**Sealed electric rod linear actuator, 100 mm stroke**

**Who needs it**
- We supply machine builders. They fit the actuator into their own washed-down packing and machining equipment, to push, clamp and lift.
- Air cylinders there leak, and stop only at their ends.

**What it must do**
- Push or pull 238 N at slow speed.
- Lift 15 kg vertically, accelerating at 3 m/s².
- Reach 200 mm/s with a light load.
- Take 20 N sideways at the rod end, fully extended.
- Keep the rod from turning more than 1° either way under a 1 N m twist.
- Return to a taught position within 0.05 mm, and know its position after a power cut without a reference run.
- Survive running past either end at full speed.
- Last 5 million double strokes.

**Surroundings**
- IP67, amid dust, coolant and hoses.
- 24 V DC, 48 W at most, from a separate controller.

**Size and mass**
- At most 400 mm long retracted, 65 mm wide and 70 mm high, fittings included, flexible lines not.
- At most 2.2 kg.

**What it must fit**
- Rod end: female M8, 13 mm deep, 17 mm spanner.
- Rod axis 24 mm above the mounting plane.
- Front: four M5 on a 34 mm square.
- Underside: six M5 in two rows 29 mm apart, at 20, 62 and 170 mm from the front face; two 4 mm dowels at 41 mm.
- Rear: two 22 mm push-pull cable connectors, 28 mm apart.
- The customer's 4 mm round position switches, along the body.

**Making and cost**
- 1,500 a year.
- Factory cost at most €280.
- We are a machine shop that buys in profiles and mouldings. All new tooling together may cost €30,000, and assembly is by hand at a bench.

**Design reasoning**

**What the thrust asks of the motor**

I start with the force. Allowing 30 N for drag in seals and guides, a 238 N push asks about 270 N of the drive. Lifting asks 15 × (9.8 + 3) = 192 N, or about 250 N with drag and the rotor's inertia. I size for a peak of 290 N.

A ball screw of 6 mm lead at 90% efficiency turns that into 290 × 0.006 / (2π × 0.9) = 0.31 N m. A stock 42 mm stepper, 48 mm long, holds 0.55 N m, so it can drive the screw directly. With a 12 mm lead the same force needs 0.62 N m, more than the motor has. With a 3 mm lead 200 mm/s means 4,000 rpm, where a stepper has little torque left; at 6 mm it is 2,000 rpm. A plain lead screw is cheaper, but at 50% efficiency it takes the whole 0.55 N m. The motor comes with a battery-less absolute encoder, which answers the power-cut requirement if it counts enough turns.

A ball screw runs back under load. Without power, anything above about 4 kg would overcome the motor's own drag and could come down on someone's hands. So a spring-applied brake sits between the motor and its encoder. The 15 kg puts at most 15 × 9.8 × 0.006 / 2π = 0.14 N m on the shaft, and the brake holds 0.3 N m. I allow 35 mm and 0.18 kg for it. Holding it open takes 5 W of the 48 W, and the controller may open it only once the motor carries the load. The motor has four leads, for a bipolar driver, so the brake's two share its six-contact connector.

The cost limit picks a rolled screw of class C7, not a ground one. The brief asks for return to a taught point, not for absolute accuracy. Rated at 2.9 kN, it lasts (2.9 / 0.29)³ = 1,000 million turns at peak load, or 6,000 km. Five million double strokes are 1,000 km.

**In line, not side by side**

A motor beside the screw, with a belt, would shorten the unit. But a 44 mm body and a 42 mm motor side by side make 86 mm, and the section may be 65 by 70. In line, the length comes to 397.5 of 400 mm retracted if the brake takes 35 mm, and I save the belt.

The body is a 6063 extrusion, 189.5 mm long. Its profile brings the mounting rails, switch grooves, screw ribs and two internal keyways at no machining cost. Milled from solid, those keyways would have to be cut through the whole length. A die-casting tool would eat most of the €30,000. Stainless would suit the washing, but the body is about 0.44 kg in aluminium and would be nearly three times that in steel, which breaks the 2.2 kg limit. So the outside is anodised aluminium, and the rod is stainless.

**Keeping the rod straight and unturned**

The rod is a 304 tube, 20 mm outside and 15 mm inside, so the 10 mm screw runs up into it. It is ground and hard-chromed for the seals. A flat or spline on it would stop rotation, but a round scraper cannot seal on one. I put the anti-rotation inside instead: two acetal half shells on the piston slide in the 30 mm bore, each with a 5.8 mm key in a 6 mm keyway. The rod turns about 0.4° each way, and 0.7° at the worst tolerances. With the screw's torque added, a 1 N m twist loads each key with 1.31 / (2 × 0.0155) = 42 N.

The shells are also the rod's rear bearing; a bronze bush in the rod cover is the front one. Fully out, the tip is 135.5 mm ahead of the bush's middle, and the shells' middle is 31.5 mm behind it. So 20 N at the tip puts 20 × 167 / 31.5 = 106 N on the bush. Over 20 × 9 mm that is 0.6 MPa, where bronze takes 10 or more. The short span does show as play: about 0.3 mm each way at the tip. A longer piston would reduce it and lengthen the actuator by as much, and only 2.5 mm is left.

**Thrust into the frame**

Axial play in the screw's bearing goes straight to the rod, so I use two 708 angular contact bearings as a preloaded pair. They sit in a turned holder between the body and the motor block. A lock nut clamps the inner rings and a threaded ring the outer ones. The pair may be as narrow as 13.5 mm; the seat is 13 mm deep, so it is always clamped. Pushing loads go through the ring, the holder, the block and four M4 screws into the body. Pulling loads go to the body's shoulder.

A connecting shaft takes the drive from the screw's tail by a cross pin. Two jaw hubs and a nitrile spider join it to the motor and absorb misalignment.

For overruns, the piston meets a 3 mm urethane bumper 2 mm beyond each end of the stroke. I estimate 1.1 mm of squeeze and 0.9 kN at 200 mm/s. Most of that comes from the motor through the screw, so the bearings see it too, and the coupling carries 900 × 0.006 / (2π × 0.9) = 0.95 N m for a moment. The ball nut still has 1.5 − 1.1 = 0.4 mm to spare in the holder's recess.

**Water, and the air that the rod displaces**

A scraper and a greased felt ring wipe the rod. O-rings seal the rod cover, the holder and the motor adapter. Chloroprene gaskets seal the flat joints. Hand-tightened screws would squeeze rubber unevenly, so metal stops set every gasket gap at 1.15 mm for the 1.5 mm sheet.

A full stroke moves π/4 × 20² × 100 = 31 cm³ of air. In a closed body that would draw water past the scraper, so the body breathes through an M5 elbow and a 4 mm tube. Flutes in the bore and two ports in the piston carry air past the piston and into the hollow rod. With the rod 66.5 mm out, a port lies under the rear grease hole, and the screw can be greased with only that hole's plug taken out.

**The motor's housing**

A second extrusion with 1.5 mm walls covers the motor. Its middle lies 5.75 mm above the rod axis. That clears the motor by 0.6 mm underneath, stays 0.9 mm above the mounting plane and leaves 12 mm over the motor for the leads. Four M3 × 160 screws run in closed channels in its corners and hold the end cover too. The leads lie in two folds, so the end cover can stand 60 mm back while the plugs are pushed into the connectors in the open. No wire moves with the rod.

**Assembly and service**

1. Build the bearings, screw, piston, rod and socket as one group. The rod's threads are tightened to 20 N m by spanners on the socket and the ball nut, before the acetal shells go on.
2. Slide the group in from behind. The rod cover passes over the socket's bevel and is held by a circlip, because the customer's screws own the front corners.
3. Fit the first hub, gasket and motor block, then the motor on its adapter, the motor cover and the end cover.

For new front seals, take out the circlip and the front grease screw, and the piston pushes the rod cover out.

**Against the brief**

- 238 N and the 15 kg lift: met by calculation at low speed, 0.31 of 0.55 N m. I expect up to 35 mm/s pushing and 75 mm/s lifting; the motor's torque at those speeds is to be tested.
- 200 mm/s with a light load, within 48 W, of which the brake takes 5: to be tested.
- 20 N sideways: met for strength; the rod sees under 10 MPa of bending, and 304 yields at about 205. Tip play is about 0.3 mm each way, and 0.7 mm at the worst tolerances; precise work needs an outside guide.
- Rotation: met when new, 0.7° of the 1° each way at worst. The rest allows 0.08 mm of wear on the keys; wear under 1 N m to be tested.
- 0.05 mm return: to be tested. The encoder sits behind the rubber spider, and each degree of wind-up is 0.017 mm. The ball nut's axial play adds to that, and its limit must still be agreed with the maker.
- Position after a power cut: not shown yet. The 104 mm between bumpers is 17.3 turns, so the encoder must tell at least 18 apart; its range is to be confirmed before ordering.
- Overrun: to be tested.
- 5 million double strokes: met for the screw; its bearings, the spider, seals, bush and shells to be tested.
- IP67: to be tested, and it holds only if the breather tube ends somewhere dry.
- Size: met in width, 57.6 of 65 mm, and in height, 61.4 of 70 over the elbow. The length, 397.5 of 400 mm, stays open, as it rests on a brake of 35 mm. The brake may take 37.5 mm at most; whether the motor can be bought with one that short is to be checked.
- Mass: open until the brake's weight is known. My sum of the pieces is 2.05 of 2.2 kg with 0.18 kg for the brake, which leaves 0.15 kg.
- Interfaces: met as drawn, with M8 × 13 mm and 17 mm flats at the rod end, the axis at 24 mm, holes and connectors at the brief's places, and 4.2 mm switch grooves. The piston's magnet should give a switch 5.9 mT where it needs 3; to be tested.
- €280 and €30,000: not costed; both need quotes before release. Extrusions, a rolled screw and a stock motor serve them; the brake adds to the first.

One need the brief doesn't name: a lifted load must stay up without power. By calculation the brake holds the 15 kg, 0.14 of 0.3 N m. How far the load sinks before the brake grips is to be tested.

design.py (build123d, millimetres) builds the pieces and their assembly, and ends with product, the parts list, where each made piece names the folder of its shop programs. Its other words: bodies: what moves as one, the first standing still; joins: how the copies of a body hold; joints: a tree, each at 0 in the pose drawn; flexible: thin and springy; stops: copies that meet at the end of a range; couples: gears, screws, belts and cables; cables: drawn only; order: each copy with the way it comes from, and how far; show: about six seconds of the product at work; stands: false if it is held, hung or bolted down; mounted: what a wall, door or bench holds; tube: a soft hose that may be pinched shut; yearly: how many are made in a year; spec: the ratings, loads, sizes and flows of such a product; drives: what moves each axis; tools: tool points with their payload; unit: two parts of one bought reducer or screw; tolerances: datums, sizes and fits that matter, by piece. Part 1 of 2:

FILE: design.py
"""Sealed electric rod actuator: size 25, in-line stepper motor, 100 mm stroke, 6 mm lead.

The stepper turns a ball screw through a jaw coupling. The nut drives a piston and a
hollow rod; two resin stoppers guide the piston in the bore and keep it from turning.
Pieces on the axis are drawn with z towards the motor and y up.
"""

import math

from build123d import *


# ---------------------------------------------------------------- the axis
AXIS_HEIGHT = 24
STROKE = 100
OVERTRAVEL = 2  # from each end of the stroke to its bumper
EXTENSION = 82.5  # how far the rod stands out from its origin
TIP_AT_ORIGIN = 14.5  # ahead of the body
LEAD = 6
MOTOR_SECTION = 190  # from the body to the connectors' seat

# ---------------------------------------------------------------- threads, holes and fits
PITCH = {2.5: 0.45, 3: 0.5, 4: 0.7, 5: 0.8, 6: 1, 8: 1.25}  # ISO metric coarse
TAP_DRILL = {2.5: 2.05, 3: 2.5, 4: 3.3, 5: 4.2, 6: 5, 8: 6.8}
CLEARANCE = {2.5: 2.9, 3: 3.4, 4: 4.5, 6: 6.8}
CAP_HEAD = {2.5: (4.5, 2), 3: (5.5, 2.5), 4: (7, 3), 5: (8.5, 4), 6: (10, 5)}  # ISO 4762: head, key
KNURL_PITCH, KNURL_DEPTH = 1, 0.15  # on the grease screws' heads
SET_KEY = {3: 1.5, 4: 2}  # ISO 4026
FINE_PITCH = 1
RELIEF_W = 2
RELIEF_DEPTH = 0.75
DRILL_POINT = 140
MOUTH = 0.25  # chamfer of a tapped hole
EDGE = 0.3
LEAD_IN = 0.5
PILOT_PLAY = 0.04
SLIP = 0.02  # off a shaft in a reamed or bored hole
CORD, SEAT_O_BORE, ADAPTER_O_BORE = 1.5, 34.5, 29.5  # O-rings
O_GROOVE_DEPTH = 1.2
O_GROOVE_W = 2
GASKET_T = 1.5  # sheet of 1.3 to 1.7
GASKET_GAP = 1.15  # held within 0.04 by metal stops, so that the thinnest sheet is still squeezed
GASKET_WEB = 3  # the least that a steel-rule die leaves

# ---------------------------------------------------------------- body
BODY_L = 189.5
BODY_W = 44
BARREL_D = 44
BARREL_FLATS = 43
RIB_SQUARE = 34
RIB_R = 4.5
VALLEY_R = 2.5
RAIL_ROWS = 29
RAIL_W = 7.6
RAIL_FLARE = 0.5
RAIL_H = 3.5
SWITCH_GROOVE_D = 4.2  # takes a 4 mm round auto switch
SWITCH_GROOVE_AT = (19.4, -11.9)
LIP_ROOT, LIP_SHOULDER, LIP_TIP = -7.6, -9.2, -10.9
PROFILE_R = 0.4
BORE_D, EXTRUDED_BORE_D = 30, 29.2  # bored to H8 for the stoppers
BORE_L, BORE_RELIEF_D = 148, 30.2  # the fit reaches so far from the rear; ahead of it the bore is relieved
KEYWAY_W, KEYWAY_R = 6, 17.3  # their corners leave 1 of stock in the O-rings' seats
KEYWAY_BAND = 0.11  # plus or minus, on their width as extruded
CLOCK_GROOVE_W = 2.2  # for the rod cover's pin
FLUTE_W = 10  # four air and grease ways that even out the wall
MOUTH_D = 38  # for the circlip; the rod cover's O-ring passes it unsqueezed
SEAT_D, SEAT_LEAD_IN = 37, 0.4  # for the rod cover and the bearing holder
REAR_SEAT_L = 7.5
CIRCLIP_GROOVE_D, CIRCLIP_GROOVE_W = 40, 1.6  # DIN 472, bore 38
DRAIN_W = 10
FRONT_HOLE = (5, 8, 10.5)  # thread, its depth, drilled depth
REAR_HOLE = (4, 10, 12)
RAIL_HOLE = (5, 6.5, 8)
RAIL_HOLES_X = (20, 62, 170)
DOWEL_X, DOWEL_D, DOWEL_DEPTH, DOWEL_SLOT_L = 41, 4, 4, 5  # H9
ROD_GREASE_X, ROD_GREASE_M = 19, 6
SCREW_GREASE_X, SCREW_GREASE_M = 71, 5
VENT_X, VENT_M = BODY_L - 28, 5
GREASE_SPOT_D, VENT_SPOT_D = 13, 11
SPOT_Y = BARREL_FLATS / 2 - 0.4  # floor of the spot faces
RIBS = [(sx * RIB_SQUARE / 2, sy * RIB_SQUARE / 2) for sx, sy in ((1, 1), (-1, 1), (-1, -1), (1, -1))]

# ---------------------------------------------------------------- rod cover and what it holds
ROD_D = 20
ROD_COVER_X = 4
ROD_COVER_L = 21.5
ROD_COVER_BORE, ROD_COVER_O_AT = 21, 3
FRONT_SEAT_L = ROD_COVER_X + ROD_COVER_L
CLOCK_PIN_D, CLOCK_PIN_L, CLOCK_PIN_R = 2, 12, 16.1  # brings the cover's thread under the grease hole
CLOCK_PIN_IN = 5  # what stands out enters the body's groove before the O-ring grips
CLOCK_HOLE_D, CLOCK_DRILL_D, CLOCK_DRILLED_L = CLOCK_PIN_D - 0.02, 1.8, 6  # press-fit reamer
SCRAPER_D, SCRAPER_L = 27, 5
SCRAPER_CASE_T, SCRAPER_OVERSIZE = 0.6, 0.12
FELT_AT, FELT_D, FELT_T = 7, 28, 3
FELT_GRIP, LIP_GRIP = 0.4, 0.4  # the felt and the scraper's lip are this much under the rod
BUSH_D, BUSH_L, BUSH_PRESS = 24, 12, 0.06
BUSH_BORE = ROD_D + 0.04  # closes to 20 as the bush is pressed in
BUMPER_D, BUMPER_BORE, BUMPER_T = 28.6, 23.4, 3  # urethane of 80 Shore A: an overrun at 200 mm/s squeezes it by 1.1 and ends at 0.9 kN
BUMPER_SPIGOT_L = 1.5  # of the bush's end and of the bearing holder, over which the bumpers are stretched
BUSH_AT = ROD_COVER_L + BUMPER_SPIGOT_L - BUSH_L
BUSH_GROOVE_AT = ROD_GREASE_X - ROD_COVER_X - BUSH_AT  # under the grease hole
BUSH_GROOVE_W, BUSH_GROOVE_DEPTH, BUSH_HOLE_D = 3, 0.4, 2
CIRCLIP_T, CIRCLIP_B, CIRCLIP_GAP = 1.5, 3.7, 8.4
CIRCLIP_EYE_D, CIRCLIP_HOLE_D, CIRCLIP_EYE_R = 4.8, 2.5, 16.6
WASHER_T = {5: 1, 6: 1.5}
WASHER_D = {5: 10.4, 6: 12}
WASHER_LIP = 0.15

# ---------------------------------------------------------------- rod, socket and piston
ROD_GROUND_D = ROD_D - 0.08  # 20 f8 once it is chromed
ROD_BORE = 15
ROD_M, ROD_THREAD_END = 17, 21  # M17 x 1 in both ends
REGISTER_D, REGISTER_L, REGISTER_DEPTH = 17.2, 4, 4.5  # H7, centres the socket and the piston in the rod
NOSE_L = 20  # of the socket and of the piston
SOCKET_L = 12.5
SOCKET_FLATS, SOCKET_FLAT_L = 17, 8
SOCKET_FACE_D, SOCKET_BEVEL = 16.5, 1.5
SOCKET_HOLE = (8, 13, 15.5)  # rod end: M8 x 1.25, 13 deep
SOCKET_MOUTH = 0.7
PISTON_D, PISTON_L, PISTON_BORE = 29.4, 36, 11.5
PORT_D, PORT_GROOVE_W = 2.5, 3  # two ports in the piston, for the hollow rod's air and the screw's grease
MAGNET_D, MAGNET_BORE, MAGNET_L = 29, 23, 3  # bonded neodymium of 0.65 T gives 5.9 mT at a switch that needs 3
MAGNET_AT, MAGNET_PLAY = 1.5, 0.1  # ahead of the steel nut
SHOE_D, SHOE_SEAT_D = BORE_D - 0.15, 26.85  # the stoppers' shells are the rod's second bearing
SHOE_L, SHOE_PLAY = 25, 0.2
SHOE_EDGE = 4  # half the gap between the shells, which lies under the grease hole and the vent
STOPPER_L, STOPPER_W, STOPPER_TOP = 20, 5.8, 17  # its key lets the rod turn 0.4 degrees each way, 0.7 at the worst
STOPPER_AT = 22  # its middle, from the piston's face
STOPPER_WALL, STOPPER_DRAFT = 1.8, 0.5
POCKET_R, POCKET_PRESS = 12, 0.08  # floor and fit of the pocket for a key's foot

# ---------------------------------------------------------------- ball screw
SCREW_D = 10
SCREW_TIP_X = 24
TIP_FLATS, TIP_FLAT_L = 7, 5  # hold the screw while its lock nut is tightened
BALL_D, BALL_CIRCLE_D = 2, 10.3
JOURNAL_D, JOURNAL_L = 8, 11.5
SCREW_THREAD_AT, SCREW_THREAD_END = 13, 18.4  # M8 x 1, behind a relief; it starts inside the narrowest pair of bearings, 13.5
TAIL_D, TAIL_L = 6, 6.8
TAIL_SLOT_W, TAIL_SLOT_DEPTH = 2.6, 4  # H9, central within 0.02; takes the connecting shaft's pin
NUT_D, NUT_L, NUT_BORE = 22, 25, 10.6
NUT_M, NUT_NOSE_L = 17, 8  # M17 x 1
NUT_FLATS, NUT_FLAT_L = 19, 5
NUT_AT = 16.5  # its shoulder, from the piston's face; the H7 seat behind it centres the nut
NUT_FLOOR_AT = 5.5
PORT_AT = NUT_FLOOR_AT + PORT_GROOVE_W / 2  # under the rear grease hole when the rod is 66.5 out
RETURN_L, RETURN_W, RETURN_H = 16, 6, 3.5

# ---------------------------------------------------------------- fixed bearing
BEARING_D, BEARING_W, INNER_RING_D = 22, 7, 12.5  # 708, a pair that is preloaded when its rings are clamped
BEARING_NUT_FLATS, BEARING_NUT_H = 13, 4  # ISO 4035, M8 x 1
HOLDER_L = 28.5
HOLDER_NOSE_D = BORE_D - 1
HOLDER_RECESS_D = NUT_D + 0.4  # the nut's end runs into it, and stays clear while the bumper gives
HOLDER_RECESS_L = NUT_AT + NUT_L - PISTON_L
HOLDER_LIP_D, HOLDER_LIP_L = 18.5, 2
HOLDER_BEARING_AT = HOLDER_RECESS_L + HOLDER_LIP_L
HOLDER_COLLAR_D = 35  # meets the motor block, and so limits the gasket's squeeze
BODY_GASKET_BORE, BODY_GASKET_HOLE_D = HOLDER_COLLAR_D + 0.2, 4.3
HOLDER_O_AT = 14.8
PILOT_D = 32  # the motor block's bore
CLAMP_M, CLAMP_L = 26, 6.5  # M26 x 1
CLAMP_PROUD = 1  # of the outer rings over their seat; 0.5 with the narrowest pair
CLAMP_SLOT_W, CLAMP_SLOT_DEPTH = 4, 1.5
LINK_D, LINK_L = 12, 9.8  # connecting shaft; it stops on the shoulder of the screw's tail
LINK_REAMED_L, LINK_DRILL_D, LINK_DRILLED_L = 7, 5.8, 7.6
PIN_D, PIN_L, PIN_AT = 2.5, 12, 4.4
PIN_HOLE_D = PIN_D - 0.02  # press-fit reamer
PIN_POSITION = 0.08  # zone of its hole about the axis of the bore

# ---------------------------------------------------------------- coupling
HUB_D, HUB_L, JAW_L = 20, 7, 7
HUB_BORE, HUB_RECESS_D = 5, 10
SHAFT_D = HUB_BORE - SLIP
SHAFT_FLAT_R = 2
HUB_SCREW = (3, 6)
JAW_GAP = 4
COUPLING_PLAY = 1  # from a jaw's tip to the other hub
SPIDER_D, SPIDER_L, SPIDER_CORE_D, SPIDER_HOLE_D = 19.6, 7.4, 9, 4
SPIDER_LEG_W = JAW_GAP + 0.4  # preloaded between the jaws

# ---------------------------------------------------------------- motor block, adapter and covers
BLOCK_W, BLOCK_L, BLOCK_CHAMFER = 45, 31.5, 1.5
FLANGE_T, FLANGE_CHAMFER = 9, 2
BLOCK_SCREW = (4, 35)
BLOCK_BORE_D, BLOCK_BORE_DEPTH = 7.5, 5.8  # for the screws' heads
PLUG_SCREW = (4, 5)  # shuts the side hole
PLUG_SUNK = 1.5
COVER_W, COVER_H, COVER_L, COVER_R = 57.6, 57.7, 149.5, 3
COVER_LIFT = 0.9  # over the rails
COVER_Y = COVER_LIFT + COVER_H / 2 - AXIS_HEIGHT  # its middle, over the axis
COVER_WALL = 1.5
COVER_BOSS_R, COVER_FILLET, COVER_HOLE_D = 3.1, 1, 3.6
COVER_RIB_W, COVER_RIB_TIP, COVER_RIB_PITCH = 3, 22.5, 28  # four ribs that centre the cover and stop on metal inside each gasket
COVER_RIB_PLAY = 0.2
TIE_SQUARE = 48
TIE_SCREW, TIE_THREAD_L = (3, 160), 18  # 0.6 N m on each draws the cover's ribs onto their stops
TIE_HOLE = (3, 6.6, 7.5)
TIE_GASKET_HOLE_D = 3.4
TIES = [(sx * TIE_SQUARE / 2, COVER_Y + sy * TIE_SQUARE / 2) for sx, sy in ((1, 1), (-1, 1), (-1, -1), (1, -1))]
ADAPTER_W, ADAPTER_L, ADAPTER_R = 39, 13.5, 4
ADAPTER_SPIGOT_L, ADAPTER_O_AT = 5.5, 2
EAR_SPAN, EAR_W, EAR_T, EAR_R, EAR_ROOT_R = 51.4, 19, 5, 2, 2.1  # the adapter's two ears
EAR_Y, EAR_HOLE_X, EAR_HOLE_PITCH = 3.5, 23.4, 12  # between the cover's ribs
EAR_SCREW, EAR_HOLE = (2.5, 10), (2.5, 6, 7)
EAR_HOLES = [(sx * EAR_HOLE_X, EAR_Y + sy * EAR_HOLE_PITCH / 2) for sx, sy in ((1, 1), (-1, 1), (-1, -1), (1, -1))]
MOTOR_SCREW, MOTOR_SCREW_BORE_D, MOTOR_SCREW_BORE_DEPTH = (3, 10), 6, 7.5
LAND_H, LAND_PLAY, LAND_R = 3, 0.1, 1  # the spigots of the block and the end cover, which hold the gaskets in place
LAND_BAY_R = 4.6  # where the block's spigot gives way to the two lower screws
PAD_W, PAD_H = 23, 3  # the connectors' seat
CONNECTOR_PITCH = 28
CONNECTOR_HOLE_D, CONNECTOR_HOLE_FLAT, CONNECTOR_HOLE_R = 16.3, 7.6, 4.1  # the flat keeps a connector from turning

# ---------------------------------------------------------------- motor and encoder
MOTOR_W, MOTOR_CHAMFER = 42, 5  # NEMA 17 face: 31 square, 22 pilot, 5 shaft
MOTOR_SQUARE, MOTOR_PILOT_D, MOTOR_PILOT_L = 31, 22, 2
MOTOR_HOLE_DEPTH = 4.5
MOTOR_FRONT_L, MOTOR_STACK_L, MOTOR_REAR_L = 8, 31, 9
MOTOR_L = MOTOR_FRONT_L + MOTOR_STACK_L + MOTOR_REAR_L
BRAKE_L = 35  # between the motor and its encoder; holds a lifted load without power
ENCODER_AT = MOTOR_L + BRAKE_L
MOTOR_SHAFT_L, MOTOR_FLAT_L, MOTOR_TAIL_L = 18, 9, 6
ROTOR_D, AIR_GAP = 22, 0.2
MOTOR_HOLES = [(sx * MOTOR_SQUARE / 2, sy * MOTOR_SQUARE / 2) for sx, sy in ((1, 1), (-1, 1), (-1, -1), (1, -1))]
ENCODER_W, ENCODER_CASE_L, ENCODER_CAP_L, ENCODER_WALL = 40, 10, 6, 1.2
ENCODER_MAGNET_D, ENCODER_MAGNET_L = 6, 2.5
BOARD_T = 1.6
CHIPS = [(0, 0, 5, 4.4), (-10, 9, 4, 4), (10, 9, 4, 4), (0, -12, 4, 4), (-11, -5, 7, 7), (11, -5, 6, 5), (0, 12, 5, 4)]  # x, y, width, height
CHIP_T = 1.2
LEADS_X, LEADS_Y = 9, 24.5  # the motor's and the encoder's leads come out side by side on top
OUTLET_W, OUTLET_TOP, OUTLET_L = 14, 27, 5
MOTOR_OUTLET_END, ENCODER_OUTLET_END = MOTOR_L - 1, ENCODER_AT + ENCODER_CASE_L + BOARD_T + ENCODER_CAP_L  # the brake's leads share the motor's outlet
HEADER_W, HEADER_H, HEADER_L, HEADER_WALL = 13.6, 6, 6, 0.8  # on the back of each connector
PLUG_L, PLUG_IN, PLUG_KEY, PLUG_GRIP = 12, 5, 1.2, 0.04
MOTOR_WIRES, MOTOR_WIRE_D, MOTOR_WIRE_PITCH = 6, 1.3, 2
ENCODER_WIRES, ENCODER_WIRE_D, ENCODER_WIRE_PITCH = 9, 1, 1.25
FOLD_R = 4.5

# ---------------------------------------------------------------- connectors and vent
CONNECTOR_D, CONNECTOR_OUT = 22, 3.5
CONNECTOR_FLATS, CONNECTOR_FLATS_L = 20, 1.5
LATCH_D, LATCH_AT, LATCH_W = 14.6, 0.5, 1.5  # groove for the latches of the cable's push-pull plug
CONNECTOR_M, CONNECTOR_TAIL_L, CONNECTOR_BORE = 16, 12, 13  # M16 x 1
CONNECTOR_O_BORE, CONNECTOR_FLAT = 17, 7.45
INSERT_L, INSERT_PROUD = 7, 1
CONTACT_D, CONTACT_R, CONTACT_PIN_L = 1.2, 4, 6
LOCK_NUT_FLATS, LOCK_NUT_H = 19, 2.5
ELBOW_TOP = 15.9  # over the body
ELBOW_D, ELBOW_L, ELBOW_NECK_D = 8.2, 15.4, 7
ELBOW_AXIS = BARREL_FLATS / 2 + ELBOW_TOP - ELBOW_D / 2 - SPOT_Y
ELBOW_STEP_AT, ELBOW_CONE_L = 4.5, 2
ELBOW_RIB_W, ELBOW_RIB_H = 0.8, 0.4
ELBOW_SEAL_D, ELBOW_SEAL_T = 7.6, 0.8
ELBOW_HEX, ELBOW_HEX_H, ELBOW_STEM_D, ELBOW_STEM_H = 7, 5.4, 6.4, 0.8
ELBOW_THREAD_L, ELBOW_BORE = 3, 2.5
COLLAR_D, COLLAR_T, COLLAR_GAP = 7.8, 1.2, 0.8
TUBE_D, TUBE_BORE, TUBE_AT = 4, 2.5, 5
TUBE_STRAIGHT = 14
TUBE_WAY = [(49, -7, 3.9), (83, -24, 4.7), (108, -46, 4.7), (138, -59, 4.7), (185, -46, 4.7), (211, -30, 4.7)]  # from its end in the elbow

# ---------------------------------------------------------------- places along the axis
TIP_X = -TIP_AT_ORIGIN - EXTENSION
PISTON_X = FRONT_SEAT_L + BUMPER_T + OVERTRAVEL + STROKE - EXTENSION
ROD_L = PISTON_X - TIP_X - SOCKET_L
REAR_BUMPER_X = PISTON_X + PISTON_L + EXTENSION + OVERTRAVEL
HOLDER_X = REAR_BUMPER_X + BUMPER_T - BUMPER_SPIGOT_L
HOLDER_SEAT_AT = BODY_L - REAR_SEAT_L - HOLDER_X
HOLDER_COLLAR_AT = BODY_L - HOLDER_X
HOLDER_THREAD_AT = HOLDER_BEARING_AT + 2 * BEARING_W - CLAMP_PROUD
BEARING_X = HOLDER_X + HOLDER_BEARING_AT
SCREW_L = BEARING_X - SCREW_TIP_X
CLAMP_X = BEARING_X + 2 * BEARING_W
LINK_X = BEARING_X + SCREW_THREAD_END
HUB_X = LINK_X + LINK_L
MOTOR_HUB_X = HUB_X + 2 * HUB_L + JAW_L + COUPLING_PLAY
BLOCK_X = BODY_L + GASKET_GAP
SIDE_HOLE_AT = HUB_X + HUB_L / 2 - BLOCK_X  # in line with the hub's set screw
FLANGE_X = BLOCK_X + BLOCK_L
ADAPTER_X = FLANGE_X + LAND_H
MOTOR_X = ADAPTER_X + ADAPTER_L
COVER_X = FLANGE_X + GASKET_GAP
END_COVER_X = COVER_X + COVER_L + GASKET_GAP
CONNECTOR_X = BODY_L + MOTOR_SECTION
RIM_T = CONNECTOR_X - PAD_H - END_COVER_X
INSERT_AT = -CONNECTOR_TAIL_L - INSERT_PROUD
PLUG_X = CONNECTOR_X + INSERT_AT - HEADER_L + PLUG_IN - PLUG_L

UP = (Align.CENTER, Align.CENTER, Align.MIN)
DOWN = (Align.CENTER, Align.CENTER, Align.MAX)


# ================================================================ features that recur
def ring(bore, outside, start, length):
    """A plain ring about z."""
    with BuildPart() as part:
        with BuildSketch(Plane.XY.offset(start)):
            Circle(outside / 2)
            Circle(bore / 2, mode=Mode.SUBTRACT)
        extrude(amount=length)
    return part.part


def turned(outline):
    """A solid of revolution about z from (diameter, z) corners."""
    with BuildPart() as part:
        with BuildSketch(Plane.XZ):
            with BuildLine():
                Polyline(*[(d / 2, z) for d, z in outline], close=True)
            make_face()
        revolve(axis=Axis.Z)
    return part.part


def point_length(d):
    """Length of a drill's point."""
    return d / 2 / math.tan(math.radians(DRILL_POINT / 2))


def tapped_hole(m, thread, drilled, mouth=MOUTH, core=None):
    """A blind tapped hole that runs from z = 0 downward."""
    core = core or TAP_DRILL[m]
    return turned([(0, 0), (m + 2 * mouth, 0), (m, -mouth), (m, -thread), (core, -thread), (core, -drilled), (0, -drilled - point_length(core))])


def rim(part, d, z):
    """The round edges of diameter d at height z."""
    return [e for e in part.edges().filter_by(GeomType.CIRCLE) if abs(e.radius - d / 2) < 1e-4 and abs(e.arc_center.Z - z) < 1e-4]


def facing(x=0, y=0, z=0, way=(0, 0, 1)):
    """A place on a face whose outward normal is way."""
    return Location(Plane((x, y, z), z_dir=way))


# ================================================================ body
def body_section():
    """The extrusion: a barrel with four corner ribs, two rails and two switch grooves."""
    rail_in, rail_out = (RAIL_ROWS - RAIL_W) / 2, (RAIL_ROWS + RAIL_W) / 2
    recess = RAIL_H - AXIS_HEIGHT
    groove_x, groove_y = SWITCH_GROOVE_AT
    with BuildSketch() as section:
        Circle(BARREL_D / 2)
        Rectangle(BARREL_FLATS, BARREL_FLATS, mode=Mode.INTERSECT)
        with Locations(*RIBS):
            Circle(RIB_R)
        fillet([v for v in section.vertices() if v.Y > 0 and abs(math.hypot(v.X, v.Y) - BARREL_D / 2) < 1e-4 and min(abs(v.X), v.Y) > RIB_SQUARE / 4], VALLEY_R)
        for side in (-1, 1):
            rail = [(0, -RIB_SQUARE / 2), (0, recess), (rail_in - RAIL_FLARE, recess), (rail_in, -AXIS_HEIGHT), (rail_out, -AXIS_HEIGHT), (rail_out + RAIL_FLARE, recess), (RIB_SQUARE / 2, -RIB_SQUARE / 2)]
            lip = [(groove_x, LIP_ROOT), (groove_x, LIP_TIP), (BODY_W / 2, LIP_TIP), (BODY_W / 2, LIP_SHOULDER), (groove_x + 1, LIP_ROOT)]
            for outline in (rail, lip):
                Polygon(*[(side * x, y) for x, y in outline][::side], align=None)
            with Locations((side * groove_x, groove_y)):
                Circle(SWITCH_GROOVE_D / 2, mode=Mode.SUBTRACT)
        with Locations((0, recess)):
            Rectangle(2 * (rail_in - RAIL_FLARE), RAIL_H, align=(Align.CENTER, Align.MAX), mode=Mode.SUBTRACT)
        fillet([v for v in section.vertices() if v.Y < LIP_ROOT and (abs(abs(v.X) - BODY_W / 2) < 1e-4 or abs(v.Y + AXIS_HEIGHT) < 1e-4 or abs(v.Y - recess) < 1e-4 and 1 < abs(v.X) < rail_in)], PROFILE_R)
        with BuildSketch(mode=Mode.SUBTRACT) as bore:
            for angle in (45, 135):
                Rectangle(2 * KEYWAY_R, FLUTE_W, rotation=angle)
            Circle(KEYWAY_R, mode=Mode.INTERSECT)
            Rectangle(2 * KEYWAY_R, KEYWAY_W)
            Circle(EXTRUDED_BORE_D / 2)
            with Locations((0, -KEYWAY_R / 2)):
                SlotOverall(KEYWAY_R, CLOCK_GROOVE_W, rotation=90)
            fillet([v for v in bore.vertices() if abs(v.Y) > 1 and (abs(v.X) > CLOCK_GROOVE_W or v.Y > -BORE_D / 2)], PROFILE_R)
    return section.sketch


def make_body():
    top = (0, 1, 0)
    with BuildPart() as body:
        extrude(body_section(), amount=BODY_L)
        Hole(BORE_D / 2)
        Cylinder(BORE_RELIEF_D / 2, BODY_L - BORE_L, align=UP, mode=Mode.SUBTRACT)
        # seats for the rod cover and the bearing holder
        add(turned([(0, 0), (MOUTH_D + 2 * LEAD_IN, 0), (MOUTH_D, LEAD_IN), (MOUTH_D, ROD_COVER_X), (SEAT_D + 2 * SEAT_LEAD_IN, ROD_COVER_X),
                    (SEAT_D, ROD_COVER_X + SEAT_LEAD_IN), (SEAT_D, FRONT_SEAT_L), (0, FRONT_SEAT_L)]), mode=Mode.SUBTRACT)
        add(turned([(0, BODY_L), (SEAT_D + 2 * LEAD_IN, BODY_L), (SEAT_D, BODY_L - LEAD_IN), (SEAT_D, BODY_L - REAR_SEAT_L), (BORE_D + 2 * LEAD_IN, BODY_L - REAR_SEAT_L),
                    (BORE_D - 2 * LEAD_IN, BODY_L - REAR_SEAT_L - 2 * LEAD_IN), (0, BODY_L - REAR_SEAT_L - 2 * LEAD_IN)]), mode=Mode.SUBTRACT)
        with Locations((0, 0, ROD_COVER_X)):
            Cylinder(CIRCLIP_GROOVE_D / 2, CIRCLIP_GROOVE_W, align=DOWN, mode=Mode.SUBTRACT)
        # notch that drains the circlip's groove
        Box(DRAIN_W, AXIS_HEIGHT, ROD_COVER_X, align=(Align.CENTER, Align.MAX, Align.MIN), mode=Mode.SUBTRACT)
        # front flange holes, and the motor block's holes
        with Locations(*[facing(x, y, 0, (0, 0, -1)) for x, y in RIBS]):
            add(tapped_hole(*FRONT_HOLE), mode=Mode.SUBTRACT)
        with Locations(*[facing(x, y, BODY_L) for x, y in RIBS]):
            add(tapped_hole(*REAR_HOLE), mode=Mode.SUBTRACT)
        # grease holes and vent
        for z, spot, hole in ((ROD_GREASE_X, GREASE_SPOT_D, CLEARANCE[ROD_GREASE_M]), (SCREW_GREASE_X, GREASE_SPOT_D, SCREW_GREASE_M), (VENT_X, VENT_SPOT_D, VENT_M)):
            with Locations(facing(0, SPOT_Y, z, top)):
                Cylinder(spot / 2, RIB_R, align=UP, mode=Mode.SUBTRACT)
                Cylinder(hole / 2, SPOT_Y, align=DOWN, mode=Mode.SUBTRACT)
        # mounting holes, dowel hole and slot in the rails
        with Locations(*[facing(side * RAIL_ROWS / 2, -AXIS_HEIGHT, z, (0, -1, 0)) for side in (-1, 1) for z in RAIL_HOLES_X]):
            add(tapped_hole(*RAIL_HOLE), mode=Mode.SUBTRACT)
        with BuildSketch(Plane.XZ.offset(AXIS_HEIGHT)):
            with Locations((-RAIL_ROWS / 2, DOWEL_X)):
                Circle(DOWEL_D / 2)
            with Locations((RAIL_ROWS / 2, DOWEL_X)):
                SlotOverall(DOWEL_SLOT_L, DOWEL_D)
        extrude(amount=-DOWEL_DEPTH, mode=Mode.SUBTRACT)
    return body.part


def body_gasket_outline():
    with BuildSketch() as outline:
        Circle(BARREL_D / 2)
        with Locations(*RIBS):
            Circle(BODY_GASKET_HOLE_D / 2 + GASKET_WEB)
        with Locations((0, -RIB_SQUARE / 2)):  # closes the switch grooves' ends
            Rectangle(BODY_W, RIB_SQUARE / 2 + LIP_SHOULDER, align=(Align.CENTER, Align.MIN))
        fillet([v for v in outline.vertices() if abs(math.hypot(v.X, v.Y) - BARREL_D / 2) < 1e-4 and min(abs(v.X), abs(v.Y)) > -LIP_TIP], VALLEY_R)
    return outline.sketch


def make_body_gasket():
    with BuildPart() as gasket:
        extrude(body_gasket_outline(), amount=GASKET_T)
        Hole(BODY_GASKET_BORE / 2)
        with Locations(*RIBS):
            Hole(BODY_GASKET_HOLE_D / 2)
    return gasket.part


# ================================================================ rod cover
def make_rod_cover():
    outside = SEAT_D - PILOT_PLAY
    with BuildPart() as cover:
        add(turned([(ROD_COVER_BORE, 0), (outside, 0), (outside, ROD_COVER_L), (ROD_COVER_BORE, ROD_COVER_L)]))
        Cylinder(SCRAPER_D / 2, SCRAPER_L, align=UP, mode=Mode.SUBTRACT)
        with Locations((0, 0, BUSH_AT)):
            Cylinder(BUSH_D / 2, BUSH_L, align=UP, mode=Mode.SUBTRACT)
        chamfer(rim(cover, outside, ROD_COVER_L) + rim(cover, SCRAPER_D, 0) + rim(cover, BUSH_D, ROD_COVER_L), LEAD_IN)
        chamfer(rim(cover, outside, 0), EDGE)
        add(ring(ROD_D, FELT_D, FELT_AT, FELT_T), mode=Mode.SUBTRACT)
        add(ring(SEAT_D - 2 * O_GROOVE_DEPTH, SEAT_D, ROD_COVER_O_AT, O_GROOVE_W), mode=Mode.SUBTRACT)
        # the grease screw's thread leads to the bush
        with Locations(facing(0, 0, ROD_GREASE_X - ROD_COVER_X, (0, 1, 0))):
            Cylinder(ROD_GREASE_M / 2, SEAT_D, align=UP, mode=Mode.SUBTRACT)
        # reamed hole for the clocking pin
        with Locations((0, -CLOCK_PIN_R, ROD_COVER_L)):
            add(turned([(0, 0), (CLOCK_HOLE_D + 2 * MOUTH, 0), (CLOCK_HOLE_D, -MOUTH), (CLOCK_HOLE_D, -CLOCK_PIN_IN), (CLOCK_DRILL_D, -CLOCK_PIN_IN),
                        (CLOCK_DRILL_D, -CLOCK_DRILLED_L), (0, -CLOCK_DRILLED_L - point_length(CLOCK_DRILL_D))]), mode=Mode.SUBTRACT)
    return cover.part


def make_bumper():
    with BuildPart() as bumper:
        Cylinder(BUMPER_D / 2, BUMPER_T, align=UP)
        Hole(BUMPER_BORE / 2)
    return bumper.part


def make_bush():
    outside, groove = BUSH_D + BUSH_PRESS, BUSH_GROOVE_AT - BUSH_GROOVE_W / 2
    with BuildPart() as bush:
        add(ring(BUSH_BORE, outside, 0, BUSH_L))
        chamfer(rim(bush, outside, 0) + rim(bush, BUSH_BORE, BUSH_L), LEAD_IN)
        chamfer(rim(bush, outside, BUSH_L) + rim(bush, BUSH_BORE, 0), EDGE)
        # grease runs round outside, through two holes, and round the rod
        add(ring(BUSH_D - 2 * BUSH_GROOVE_DEPTH, SEAT_D, groove, BUSH_GROOVE_W), mode=Mode.SUBTRACT)
        add(ring(ROD_BORE, ROD_D + 2 * BUSH_GROOVE_DEPTH, groove, BUSH_GROOVE_W), mode=Mode.SUBTRACT)
        with Locations(facing(0, 0, BUSH_GROOVE_AT, (0, 1, 0))):
            Cylinder(BUSH_HOLE_D / 2, SEAT_D, mode=Mode.SUBTRACT)
    return bush.part


def make_felt_ring():
    with BuildPart() as felt:
        Cylinder(FELT_D / 2, FELT_T, align=UP)
        Hole((ROD_D - FELT_GRIP) / 2)
    return felt.part


def make_scraper_case():
    outside = SCRAPER_D + SCRAPER_OVERSIZE
    with BuildPart() as case:
        add(ring(ROD_COVER_BORE + 1, outside, 0, SCRAPER_L))
        Cylinder(SCRAPER_D / 2 - SCRAPER_CASE_T, SCRAPER_L - SCRAPER_CASE_T, align=UP, mode=Mode.SUBTRACT)
        chamfer(rim(case, outside, SCRAPER_L), LEAD_IN)
    return case.part


def make_scraper_lip():
    inside, floor, lip = SCRAPER_D - 2 * SCRAPER_CASE_T, SCRAPER_L - SCRAPER_CASE_T, ROD_D - LIP_GRIP
    with BuildPart() as rubber:
        add(turned([(inside, 0), (inside, floor), (ROD_D + 1, floor), (ROD_D + 1, 1.5), (lip, -0.8), (lip + 1.2, -1.2), (ROD_D + 3, 0.8), (inside - 1.6, 0.8), (inside - 1.6, 0)]))
    return rubber.part


def make_circlip():
    """DIN 472, 38 x 1.5, as it lies in its groove, the gap downward."""
    outer = CIRCLIP_GROOVE_D / 2
    eye_x = (CIRCLIP_GAP + CIRCLIP_EYE_D) / 2
    eye_y = -math.sqrt(CIRCLIP_EYE_R**2 - eye_x**2)
    with BuildPart() as clip:
        with BuildSketch():
            Circle(outer)
            with Locations((0, -0.2 * CIRCLIP_B)):  # the ring thins towards its eyes
                Circle(outer - 0.8 * CIRCLIP_B, mode=Mode.SUBTRACT)
            with Locations((-eye_x, eye_y), (eye_x, eye_y)):
                Circle(CIRCLIP_EYE_D / 2)
                Rectangle(CIRCLIP_EYE_D, CIRCLIP_EYE_D, align=(Align.CENTER, Align.MAX))
                Circle(CIRCLIP_HOLE_D / 2, mode=Mode.SUBTRACT)
            Circle(outer, mode=Mode.INTERSECT)
            Rectangle(CIRCLIP_GAP, outer, align=(Align.CENTER, Align.MAX), mode=Mode.SUBTRACT)
        extrude(amount=CIRCLIP_T)
    return clip.part


# ================================================================ rod group
def make_rod():
    step, relief = (REGISTER_D - ROD_M) / 2, ROD_THREAD_END + RELIEF_W
    with BuildPart() as rod:
        add(ring(ROD_BORE, ROD_GROUND_D, 0, ROD_L))
        chamfer(rim(rod, ROD_GROUND_D, 0) + rim(rod, ROD_GROUND_D, ROD_L), EDGE)
        # each end: lead-in, register, thread and relief
        with Locations(facing(), facing(z=ROD_L, way=(0, 0, -1))):
            add(turned([(0, 0), (REGISTER_D + 2 * EDGE, 0), (REGISTER_D, EDGE), (REGISTER_D, REGISTER_DEPTH), (ROD_M, REGISTER_DEPTH + step), (ROD_M, ROD_THREAD_END),
                        (REGISTER_D, ROD_THREAD_END), (REGISTER_D, relief), (0, relief)]), mode=Mode.SUBTRACT)
    return rod.part


def rod_nose(shoulder, way):
    """The corners of a nose that screws into the rod: register, relief, thread and chamfer."""
    register, root, thread_at = REGISTER_D - SLIP, ROD_M - 2 * RELIEF_DEPTH, REGISTER_L + RELIEF_W
    corners = [(register, 0), (register, REGISTER_L), (root, REGISTER_L), (root, thread_at), (ROD_M, thread_at), (ROD_M, NOSE_L - RELIEF_DEPTH), (root, NOSE_L)]
    return [(d, shoulder + way * z) for d, z in corners]


def make_socket():
    end, run_out = SOCKET_L + NOSE_L, (ROD_D - SOCKET_FLATS) / 2
    with BuildPart() as socket:
        add(turned([(0, 0), (SOCKET_FACE_D, 0), (ROD_GROUND_D, SOCKET_BEVEL), (ROD_GROUND_D, SOCKET_L), *rod_nose(SOCKET_L, 1), (0, end)]))
        # four spanner flats that run out at 45 degrees
        for angle in (0, 90, 180, 270):
            with BuildSketch(Plane.XZ.rotated((0, 0, angle))):
                Polygon((SOCKET_FLATS / 2, 0), (ROD_D / 2, 0), (ROD_D / 2, SOCKET_FLAT_L + run_out), (SOCKET_FLATS / 2, SOCKET_FLAT_L), align=None)
            extrude(amount=ROD_D / 2, both=True, mode=Mode.SUBTRACT)
        with Locations(facing(way=(0, 0, -1))):
            add(tapped_hole(*SOCKET_HOLE, mouth=SOCKET_MOUTH), mode=Mode.SUBTRACT)
    return socket.part


def make_piston():
    with BuildPart() as piston:
        add(turned([(PISTON_BORE, -NOSE_L), *rod_nose(0, -1)[::-1], (PISTON_D, 0), (PISTON_D, PISTON_L),
                    (NUT_D, PISTON_L), (NUT_D, NUT_AT), (NUT_M, NUT_AT), (NUT_M, NUT_FLOOR_AT), (PISTON_BORE, NUT_FLOOR_AT)]))
        chamfer(rim(piston, PISTON_D, 0) + rim(piston, PISTON_D, PISTON_L), LEAD_IN)
        chamfer(rim(piston, NUT_D, PISTON_L), EDGE)
        # grooves for the magnet, the stoppers' shells and the grease
        add(ring(MAGNET_BORE - MAGNET_PLAY, BORE_D, MAGNET_AT, MAGNET_L + MAGNET_PLAY), mode=Mode.SUBTRACT)
        add(ring(SHOE_SEAT_D, BORE_D, STOPPER_AT - (SHOE_L + SHOE_PLAY) / 2, SHOE_L + SHOE_PLAY), mode=Mode.SUBTRACT)
        add(ring(PISTON_BORE, NUT_M + 2 * EDGE, NUT_FLOOR_AT, PORT_GROOVE_W), mode=Mode.SUBTRACT)
        with Locations(facing(z=PORT_AT, way=(0, 1, 0))):
            Cylinder(PORT_D / 2, 2 * PISTON_D, mode=Mode.SUBTRACT)
        for side in (-1, 1):
            with BuildSketch(Plane((side * POCKET_R, 0, STOPPER_AT), x_dir=(0, 0, 1), z_dir=(side, 0, 0))):
                SlotOverall(STOPPER_L - POCKET_PRESS, STOPPER_W - POCKET_PRESS)
            extrude(amount=STOPPER_TOP - POCKET_R, mode=Mode.SUBTRACT)
    return piston.part


def make_stopper():
    """A half shell about x that slides in the bore. Its cored key runs in the keyway, and the key's foot is pressed into the piston."""
    key_root, end = (SHOE_SEAT_D + SHOE_D) / 4, SHOE_L / 2
    with BuildPart() as stopper:
        with BuildSketch():
            Polygon((-end, SHOE_SEAT_D / 2), (end, SHOE_SEAT_D / 2), (end - LEAD_IN, SHOE_D / 2), (LEAD_IN - end, SHOE_D / 2), align=None)
        revolve(axis=Axis.X)
        split(bisect_by=Plane.XY.offset(SHOE_EDGE))
        with BuildSketch(Plane.XY.offset(key_root)) as key:
            SlotOverall(STOPPER_L, STOPPER_W)
        extrude(amount=POCKET_R - key_root)
        extrude(key.sketch, amount=STOPPER_TOP - key_root, taper=STOPPER_DRAFT)
        faces = stopper.faces().filter_by(Plane.XY).sort_by(Axis.Z)
        chamfer(faces[-1].edges() + faces[-2].edges(), EDGE)
        with BuildSketch(Plane.XY.offset(POCKET_R)):
            SlotOverall(STOPPER_L - 2 * STOPPER_WALL, STOPPER_W - 2 * STOPPER_WALL)
        extrude(amount=STOPPER_TOP - POCKET_R - STOPPER_WALL, taper=2 * STOPPER_DRAFT, mode=Mode.SUBTRACT)
        fillet(stopper.faces().filter_by(Plane.XY).sort_by(Axis.Z)[-2].edges(), LEAD_IN)
    return stopper.part


def make_magnet():
    """Half a ring, magnetised along z."""
    with BuildPart() as magnet:
        add(ring(MAGNET_BORE, MAGNET_D, 0, MAGNET_L))
        split(bisect_by=Plane.ZX.offset(MAGNET_PLAY))
    return magnet.part


# ================================================================ ball screw and its bearings
def make_ball_screw():
    """Its shoulder lies on z = 0; right-hand lead."""
    tail, end, slot = TAIL_D - SLIP, SCREW_THREAD_END + TAIL_L, TAIL_SLOT_W / 2
    with BuildPart() as turn:
        with BuildLine():
            path = Helix(LEAD, LEAD, BALL_CIRCLE_D / 2)
        with BuildSketch(Plane(path @ 0, z_dir=path % 0)):
            Circle(BALL_D / 2)
        sweep(is_frenet=True)
    with BuildPart() as screw:
        add(turned([(0, -SCREW_L), (SCREW_D, -SCREW_L), (SCREW_D, 0), (JOURNAL_D, 0), (JOURNAL_D, SCREW_THREAD_END), (tail, SCREW_THREAD_END), (tail, end), (0, end)]))
        chamfer(rim(screw, SCREW_D, -SCREW_L) + rim(screw, tail, end), LEAD_IN)
        chamfer(rim(screw, JOURNAL_D, SCREW_THREAD_END), EDGE)
        add(ring(JOURNAL_D - 2 * RELIEF_DEPTH, SCREW_D, JOURNAL_L, SCREW_THREAD_AT - JOURNAL_L), mode=Mode.SUBTRACT)
        with BuildSketch(Plane.XZ):  # driving slot with a flared mouth
            Polygon((0, end), (0, end - TAIL_SLOT_DEPTH), (slot, end - TAIL_SLOT_DEPTH), (slot, end - LEAD_IN), (slot + LEAD_IN, end), align=None)
            mirror(about=Plane.YZ)
        extrude(amount=TAIL_D, both=True, mode=Mode.SUBTRACT)
        with Locations(*[(side * (TIP_FLATS + SCREW_D) / 2, 0, -SCREW_L) for side in (-1, 1)]):
            Box(SCREW_D, SCREW_D, TIP_FLAT_L, align=UP, mode=Mode.SUBTRACT)
        for k in range(int(SCREW_L / LEAD)):
            with Locations(Location((0, 0, -BALL_D - (k + 1) * LEAD), (0, 0, 45))):
                add(turn.part, mode=Mode.SUBTRACT)
    return screw.part


def ball_return_room():
    with BuildPart() as room:
        with BuildSketch(Plane((0, NUT_D / 2, (NUT_L - NUT_FLAT_L) / 2), x_dir=(0, 0, 1), z_dir=(0, -1, 0))):
            SlotOverall(RETURN_L, RETURN_W)
        extrude(amount=RETURN_H)
    return room.part


def make_ball_nut():
    """Its shoulder lies on z = 0, its threaded nose below."""
    outside = NUT_D - SLIP
    with BuildPart() as nut:
        add(turned([(NUT_BORE, -NUT_NOSE_L), (NUT_M, -NUT_NOSE_L), (NUT_M, 0), (outside, 0), (outside, NUT_L), (NUT_BORE, NUT_L)]))
        add(ring(NUT_M - 2 * RELIEF_DEPTH, NUT_D, -RELIEF_W, RELIEF_W), mode=Mode.SUBTRACT)
        chamfer(rim(nut, NUT_M, -NUT_NOSE_L) + rim(nut, outside, 0), LEAD_IN)
        with Locations(*[(side * (NUT_FLATS + NUT_D) / 2, 0, NUT_L) for side in (-1, 1)]):
            Box(NUT_D, NUT_D, NUT_FLAT_L, align=DOWN, mode=Mode.SUBTRACT)
        add(ball_return_room(), mode=Mode.SUBTRACT)
    return nut.part


def make_ball_return():
    with BuildPart() as insert:
        add(ball_return_room())
        Cylinder(NUT_D / 2 - EDGE, NUT_L, align=UP, mode=Mode.INTERSECT)
    return insert.part


def make_bearing_outer():
    with BuildPart() as outer:
        add(ring(INNER_RING_D + 0.5, BEARING_D, 0, BEARING_W))
        chamfer(rim(outer, BEARING_D, 0) + rim(outer, BEARING_D, BEARING_W), EDGE)
    return outer.part


def make_bearing_inner():
    return ring(JOURNAL_D, INNER_RING_D, 0, BEARING_W)


def make_bearing_holder():
    seat, pilot, shoulder = SEAT_D - PILOT_PLAY, PILOT_D - PILOT_PLAY, HOLDER_COLLAR_AT + GASKET_GAP
    with BuildPart() as holder:
        add(turned([(HOLDER_RECESS_D, 0), (BUSH_D, 0), (BUSH_D, BUMPER_SPIGOT_L), (HOLDER_NOSE_D, BUMPER_SPIGOT_L), (HOLDER_NOSE_D, HOLDER_SEAT_AT), (seat, HOLDER_SEAT_AT), (seat, HOLDER_COLLAR_AT),
                    (HOLDER_COLLAR_D, HOLDER_COLLAR_AT), (HOLDER_COLLAR_D, shoulder), (pilot, shoulder), (pilot, HOLDER_L),
                    (CLAMP_M, HOLDER_L), (CLAMP_M, HOLDER_THREAD_AT), (BEARING_D, HOLDER_THREAD_AT), (BEARING_D, HOLDER_BEARING_AT),
                    (HOLDER_LIP_D, HOLDER_BEARING_AT), (HOLDER_LIP_D, HOLDER_RECESS_L), (HOLDER_RECESS_D, HOLDER_RECESS_L)]))
        chamfer(rim(holder, HOLDER_NOSE_D, BUMPER_SPIGOT_L) + rim(holder, seat, HOLDER_SEAT_AT) + rim(holder, pilot, HOLDER_L), LEAD_IN)
        chamfer(rim(holder, BEARING_D, HOLDER_THREAD_AT) + rim(holder, BUSH_D, 0), EDGE)
        add(ring(BEARING_D, CLAMP_M + 2 * EDGE, HOLDER_THREAD_AT, RELIEF_W), mode=Mode.SUBTRACT)
        add(ring(SEAT_D - 2 * O_GROOVE_DEPTH, SEAT_D, HOLDER_O_AT, O_GROOVE_W), mode=Mode.SUBTRACT)
    return holder.part


def make_clamp_ring():
    with BuildPart() as clamp:
        add(ring(HOLDER_LIP_D, CLAMP_M, 0, CLAMP_L))
        chamfer(rim(clamp, CLAMP_M, 0) + rim(clamp, CLAMP_M, CLAMP_L), RELIEF_DEPTH)
        with Locations((0, 0, CLAMP_L)):  # slots for a face spanner
            Box(2 * CLAMP_M, CLAMP_SLOT_W, CLAMP_SLOT_DEPTH, align=DOWN, mode=Mode.SUBTRACT)
            Box(CLAMP_SLOT_W, 2 * CLAMP_M, CLAMP_SLOT_DEPTH, align=DOWN, mode=Mode.SUBTRACT)
    return clamp.part


def make_bearing_nut():
    face, bevel = BEARING_NUT_FLATS, BEARING_NUT_FLATS / 8
    with BuildPart() as nut:
        with BuildSketch():
            RegularPolygon(face / 2, 6, major_radius=False)
        extrude(amount=BEARING_NUT_H)
        add(turned([(JOURNAL_D, 0), (face, 0), (face + 2 * bevel, bevel), (face + 2 * bevel, BEARING_NUT_H - bevel), (face, BEARING_NUT_H), (JOURNAL_D, BEARING_NUT_H)]), mode=Mode.INTERSECT)
    return nut.part


def make_connecting_shaft():
    """Slips over the screw's tail, drives it by a cross pin in the tail's slot, and carries the hub."""
    end = LINK_L + HUB_L
    with BuildPart() as shaft:
        add(turned([(TAIL_D, 0), (LINK_D, 0), (LINK_D, LINK_L), (SHAFT_D, LINK_L), (SHAFT_D, end), (0, end), (0, LINK_DRILLED_L + point_length(LINK_DRILL_D)),
                    (LINK_DRILL_D, LINK_DRILLED_L), (LINK_DRILL_D, LINK_REAMED_L), (TAIL_D, LINK_REAMED_L)]))
        chamfer(rim(shaft, LINK_D, 0) + rim(shaft, TAIL_D, 0) + rim(shaft, LINK_D, LINK_L) + rim(shaft, SHAFT_D, end), EDGE)
        with Locations((-SHAFT_FLAT_R - LINK_D / 2, 0, end)):  # flat for the set screw
            Box(LINK_D, LINK_D, HUB_L - 1, align=DOWN, mode=Mode.SUBTRACT)
        with Locations(facing(0, LINK_D / 2, PIN_AT, (0, 1, 0))):
            CounterSinkHole(PIN_HOLE_D / 2, PIN_HOLE_D / 2 + EDGE, LINK_D, 90)
    return shaft.part


def make_pin(d, length):
    with BuildPart() as pin:
        Cylinder(d / 2, length, align=UP)
        chamfer(pin.edges().filter_by(GeomType.CIRCLE), d / 10)
    return pin.part

# ================================================================ coupling
def make_hub():
    with BuildPart() as hub:
        add(ring(HUB_BORE, HUB_D, 0, HUB_L))
        chamfer(rim(hub, HUB_BORE, 0), LEAD_IN)
        chamfer(rim(hub, HUB_D, 0), EDGE)
        with BuildSketch(Plane.XY.offset(HUB_L)):  # two jaws
            with PolarLocations(0, 2):
                with Locations((JAW_GAP / 2, JAW_GAP / 2)):
                    Rectangle(HUB_D, HUB_D, align=Align.MIN)
            Circle(HUB_D / 2, mode=Mode.INTERSECT)
            Circle(HUB_RECESS_D / 2, mode=Mode.SUBTRACT)
        extrude(amount=JAW_L)
        with Locations(facing(z=HUB_L / 2, way=(-1, 0, 0))):
            Cylinder(HUB_SCREW[0] / 2, HUB_D, align=UP, mode=Mode.SUBTRACT)
    return hub.part


def make_spider():
    with BuildPart() as spider:
        with BuildSketch():
            for angle in (0, 90):
                RectangleRounded(SPIDER_D, SPIDER_LEG_W, 1, rotation=angle)
            Circle(SPIDER_CORE_D / 2)
        extrude(amount=SPIDER_L)
        chamfer(spider.faces().sort_by(Axis.Z)[-1].edges() + spider.faces().sort_by(Axis.Z)[0].edges(), LEAD_IN)
        Hole(SPIDER_HOLE_D / 2)
    return spider.part


# ================================================================ motor block, adapter and covers
def block_outline():
    with BuildSketch() as outline:
        Rectangle(BLOCK_W, BLOCK_W)
        chamfer(outline.vertices(), BLOCK_CHAMFER)
    return outline.sketch


def flange_outline():
    with BuildSketch() as outline:
        with Locations((0, COVER_Y)):
            Rectangle(COVER_W, COVER_H)
        chamfer(outline.vertices(), FLANGE_CHAMFER)
    return outline.sketch


def make_motor_block():
    neck, top = BLOCK_L - FLANGE_T, BLOCK_L + LAND_H
    with BuildPart() as block:
        extrude(block_outline(), amount=BLOCK_L)
        with BuildSketch(Plane.XY.offset(neck)):
            add(flange_outline())
        extrude(amount=FLANGE_T)
        chamfer(block.faces().sort_by(Axis.Z)[0].edges(), EDGE)
        flange_front = block.faces().filter_by(Plane.XY).filter_by_position(Axis.Z, neck - EDGE, neck + EDGE)[0]
        chamfer(flange_front.outer_wire().edges().sort_by(Axis.Y)[1:], EDGE)
        with Locations((0, 0, BLOCK_L)):
            add(land(bays=RIBS[2:]))
        Hole(PILOT_D / 2)
        chamfer(rim(block, PILOT_D, 0) + rim(block, PILOT_D, top), LEAD_IN)
        with Locations(*[(x, y, top) for x, y in RIBS]):
            CounterBoreHole(CLEARANCE[BLOCK_SCREW[0]] / 2, BLOCK_BORE_D / 2, LAND_H + BLOCK_BORE_DEPTH)
        with Locations(*[(x, y, BLOCK_L) for x, y in TIES]):
            add(tapped_hole(*TIE_HOLE), mode=Mode.SUBTRACT)
        with Locations(*[(x, y, top) for x, y in EAR_HOLES]):
            add(tapped_hole(*EAR_HOLE), mode=Mode.SUBTRACT)
        # a key reaches the hub's set screw through the side
        with Locations(facing(-BLOCK_W / 2, 0, SIDE_HOLE_AT, (-1, 0, 0))):
            CounterSinkHole(PLUG_SCREW[0] / 2, PLUG_SCREW[0] / 2 + MOUTH, BLOCK_W / 2, 90)
    return block.part


def adapter_outline(ears):
    with BuildSketch() as outline:
        RectangleRounded(ADAPTER_W, ADAPTER_W, ADAPTER_R)
        if ears:
            with Locations((0, EAR_Y)):
                RectangleRounded(EAR_SPAN, EAR_W, EAR_R)
            fillet([v for v in outline.vertices() if abs(abs(v.X) - ADAPTER_W / 2) < 1e-4 and abs(abs(v.Y - EAR_Y) - EAR_W / 2) < 1e-4], EAR_ROOT_R)
    return outline.sketch


def make_motor_adapter():
    spigot = PILOT_D - PILOT_PLAY
    with BuildPart() as adapter:
        extrude(adapter_outline(ears=False), amount=ADAPTER_L)
        extrude(adapter_outline(ears=True), amount=EAR_T)
        Cylinder(spigot / 2, ADAPTER_SPIGOT_L, align=DOWN)
        Hole(MOTOR_PILOT_D / 2)
        chamfer(rim(adapter, spigot, -ADAPTER_SPIGOT_L) + rim(adapter, MOTOR_PILOT_D, -ADAPTER_SPIGOT_L) + rim(adapter, MOTOR_PILOT_D, ADAPTER_L), LEAD_IN)
        add(ring(PILOT_D - 2 * O_GROOVE_DEPTH, PILOT_D, ADAPTER_O_AT - ADAPTER_SPIGOT_L, O_GROOVE_W), mode=Mode.SUBTRACT)
        with Locations(*[facing(x, y, 0, (0, 0, -1)) for x, y in MOTOR_HOLES]):
            CounterBoreHole(CLEARANCE[MOTOR_SCREW[0]] / 2, MOTOR_SCREW_BORE_D / 2, MOTOR_SCREW_BORE_DEPTH)
        with Locations(*EAR_HOLES):
            Hole(CLEARANCE[EAR_SCREW[0]] / 2)
    return adapter.part


def cover_outline():
    with BuildSketch() as outline:
        with Locations((0, COVER_Y)):
            RectangleRounded(COVER_W, COVER_H, COVER_R)
    return outline.sketch


def cover_room(wall, boss_r, corner_r, rib_play=None, bays=()):
    """The room inside a wall of the cover's outline, less a boss round each tie screw, a bay round each of bays, and the ribs with their play."""
    with BuildSketch() as room:
        with Locations((0, COVER_Y)):
            Rectangle(COVER_W - 2 * wall, COVER_H - 2 * wall)
        for places, r in ((TIES, boss_r), (bays, LAND_BAY_R)):
            for x, y in places:
                with Locations((x + math.copysign(2 * r, x), y + math.copysign(2 * r, y))):
                    RectangleRounded(6 * r, 6 * r, r, mode=Mode.SUBTRACT)
        if rib_play is not None:
            with Locations((0, COVER_Y)), GridLocations(COVER_W, COVER_RIB_PITCH, 2, 2):
                SlotOverall(COVER_W - 2 * (COVER_RIB_TIP - rib_play), COVER_RIB_W + 2 * rib_play, mode=Mode.SUBTRACT)
        fillet([v for v in room.vertices() if abs(abs(v.X) - COVER_W / 2 + wall) < 1e-4 or abs(abs(v.Y - COVER_Y) - COVER_H / 2 + wall) < 1e-4], corner_r)
    return room.sketch


def cover_section():
    """Each tie screw runs in a closed channel that the gaskets ring, so water under its head gets no further."""
    with BuildSketch() as section:
        add(cover_outline())
        add(cover_room(COVER_WALL, COVER_BOSS_R, COVER_FILLET, rib_play=0), mode=Mode.SUBTRACT)
        with Locations(*TIES):
            Circle(COVER_HOLE_D / 2, mode=Mode.SUBTRACT)
    return section.sketch


def make_motor_cover():
    with BuildPart() as cover:
        extrude(cover_section(), amount=COVER_L)
    return cover.part


def cover_gasket_opening():
    return cover_room(GASKET_WEB, TIE_GASKET_HOLE_D / 2 + GASKET_WEB, LEAD_IN)


def make_cover_gasket():
    with BuildPart() as gasket:
        with BuildSketch():
            add(cover_outline())
            add(cover_gasket_opening(), mode=Mode.SUBTRACT)
        extrude(amount=GASKET_T)
        with Locations(*TIES):
            Hole(TIE_GASKET_HOLE_D / 2)
    return gasket.part


def land_outline(notched, bays=()):
    return cover_room(GASKET_WEB + LAND_PLAY, TIE_GASKET_HOLE_D / 2 + GASKET_WEB + LAND_PLAY, LAND_R, COVER_RIB_PLAY if notched else None, bays)


def land(bays=()):
    """A spigot inside a cover gasket, on z = 0. Four notches take the cover's ribs, and their floors stop the squeeze."""
    with BuildPart() as spigot:
        extrude(land_outline(True, bays), amount=LAND_H)
        chamfer(spigot.faces().sort_by(Axis.Z)[-1].edges(), LEAD_IN)
        extrude(land_outline(False, bays), amount=GASKET_GAP)
    return spigot.part


def pad_outline():
    with BuildSketch() as outline:
        SlotCenterToCenter(CONNECTOR_PITCH, PAD_W)
    return outline.sketch


def connector_hole():
    with BuildSketch() as hole:
        Circle(CONNECTOR_HOLE_D / 2)
        with Locations((0, -CONNECTOR_HOLE_FLAT)):
            Rectangle(CONNECTOR_D, CONNECTOR_D, align=(Align.CENTER, Align.MAX), mode=Mode.SUBTRACT)
        fillet([v for v in hole.vertices() if abs(v.Y + CONNECTOR_HOLE_FLAT) < 1e-4], CONNECTOR_HOLE_R)
    return hole.sketch


def make_end_cover():
    with BuildPart() as cover:
        extrude(cover_outline(), amount=RIM_T)
        chamfer(cover.faces().sort_by(Axis.Z)[-1].edges(), EDGE)
        add(land(), rotation=(0, 180, 0))
        extrude(pad_outline(), amount=RIM_T + PAD_H)
        with BuildSketch():
            with GridLocations(CONNECTOR_PITCH, 0, 2, 1):
                add(connector_hole())
        extrude(amount=RIM_T + PAD_H + LAND_H, both=True, mode=Mode.SUBTRACT)
        with Locations(*TIES):
            Hole(CLEARANCE[TIE_SCREW[0]] / 2)
    return cover.part


# ================================================================ motor with encoder; its face lies on z = 0
def motor_slice(width, start, length):
    with BuildPart() as part:
        with BuildSketch(Plane.XY.offset(start)) as outline:
            Rectangle(width, width)
            chamfer(outline.vertices(), MOTOR_CHAMFER)
        extrude(amount=length)
    return part.part


def make_motor_front():
    with BuildPart() as cap:
        add(motor_slice(MOTOR_W, 0, MOTOR_FRONT_L))
        Cylinder((MOTOR_PILOT_D - PILOT_PLAY) / 2, MOTOR_PILOT_L, align=DOWN)
        chamfer(rim(cap, MOTOR_PILOT_D - PILOT_PLAY, -MOTOR_PILOT_L), EDGE)
        Hole(HUB_BORE / 2 + 0.03)
        with Locations(*MOTOR_HOLES):
            Cylinder(MOTOR_SCREW[0] / 2, MOTOR_HOLE_DEPTH, align=UP, mode=Mode.SUBTRACT)
    return cap.part


def make_motor_stator():
    with BuildPart() as stator:
        add(motor_slice(MOTOR_W, MOTOR_FRONT_L, MOTOR_STACK_L))
        Hole(ROTOR_D / 2 + AIR_GAP, MOTOR_L)
    return stator.part
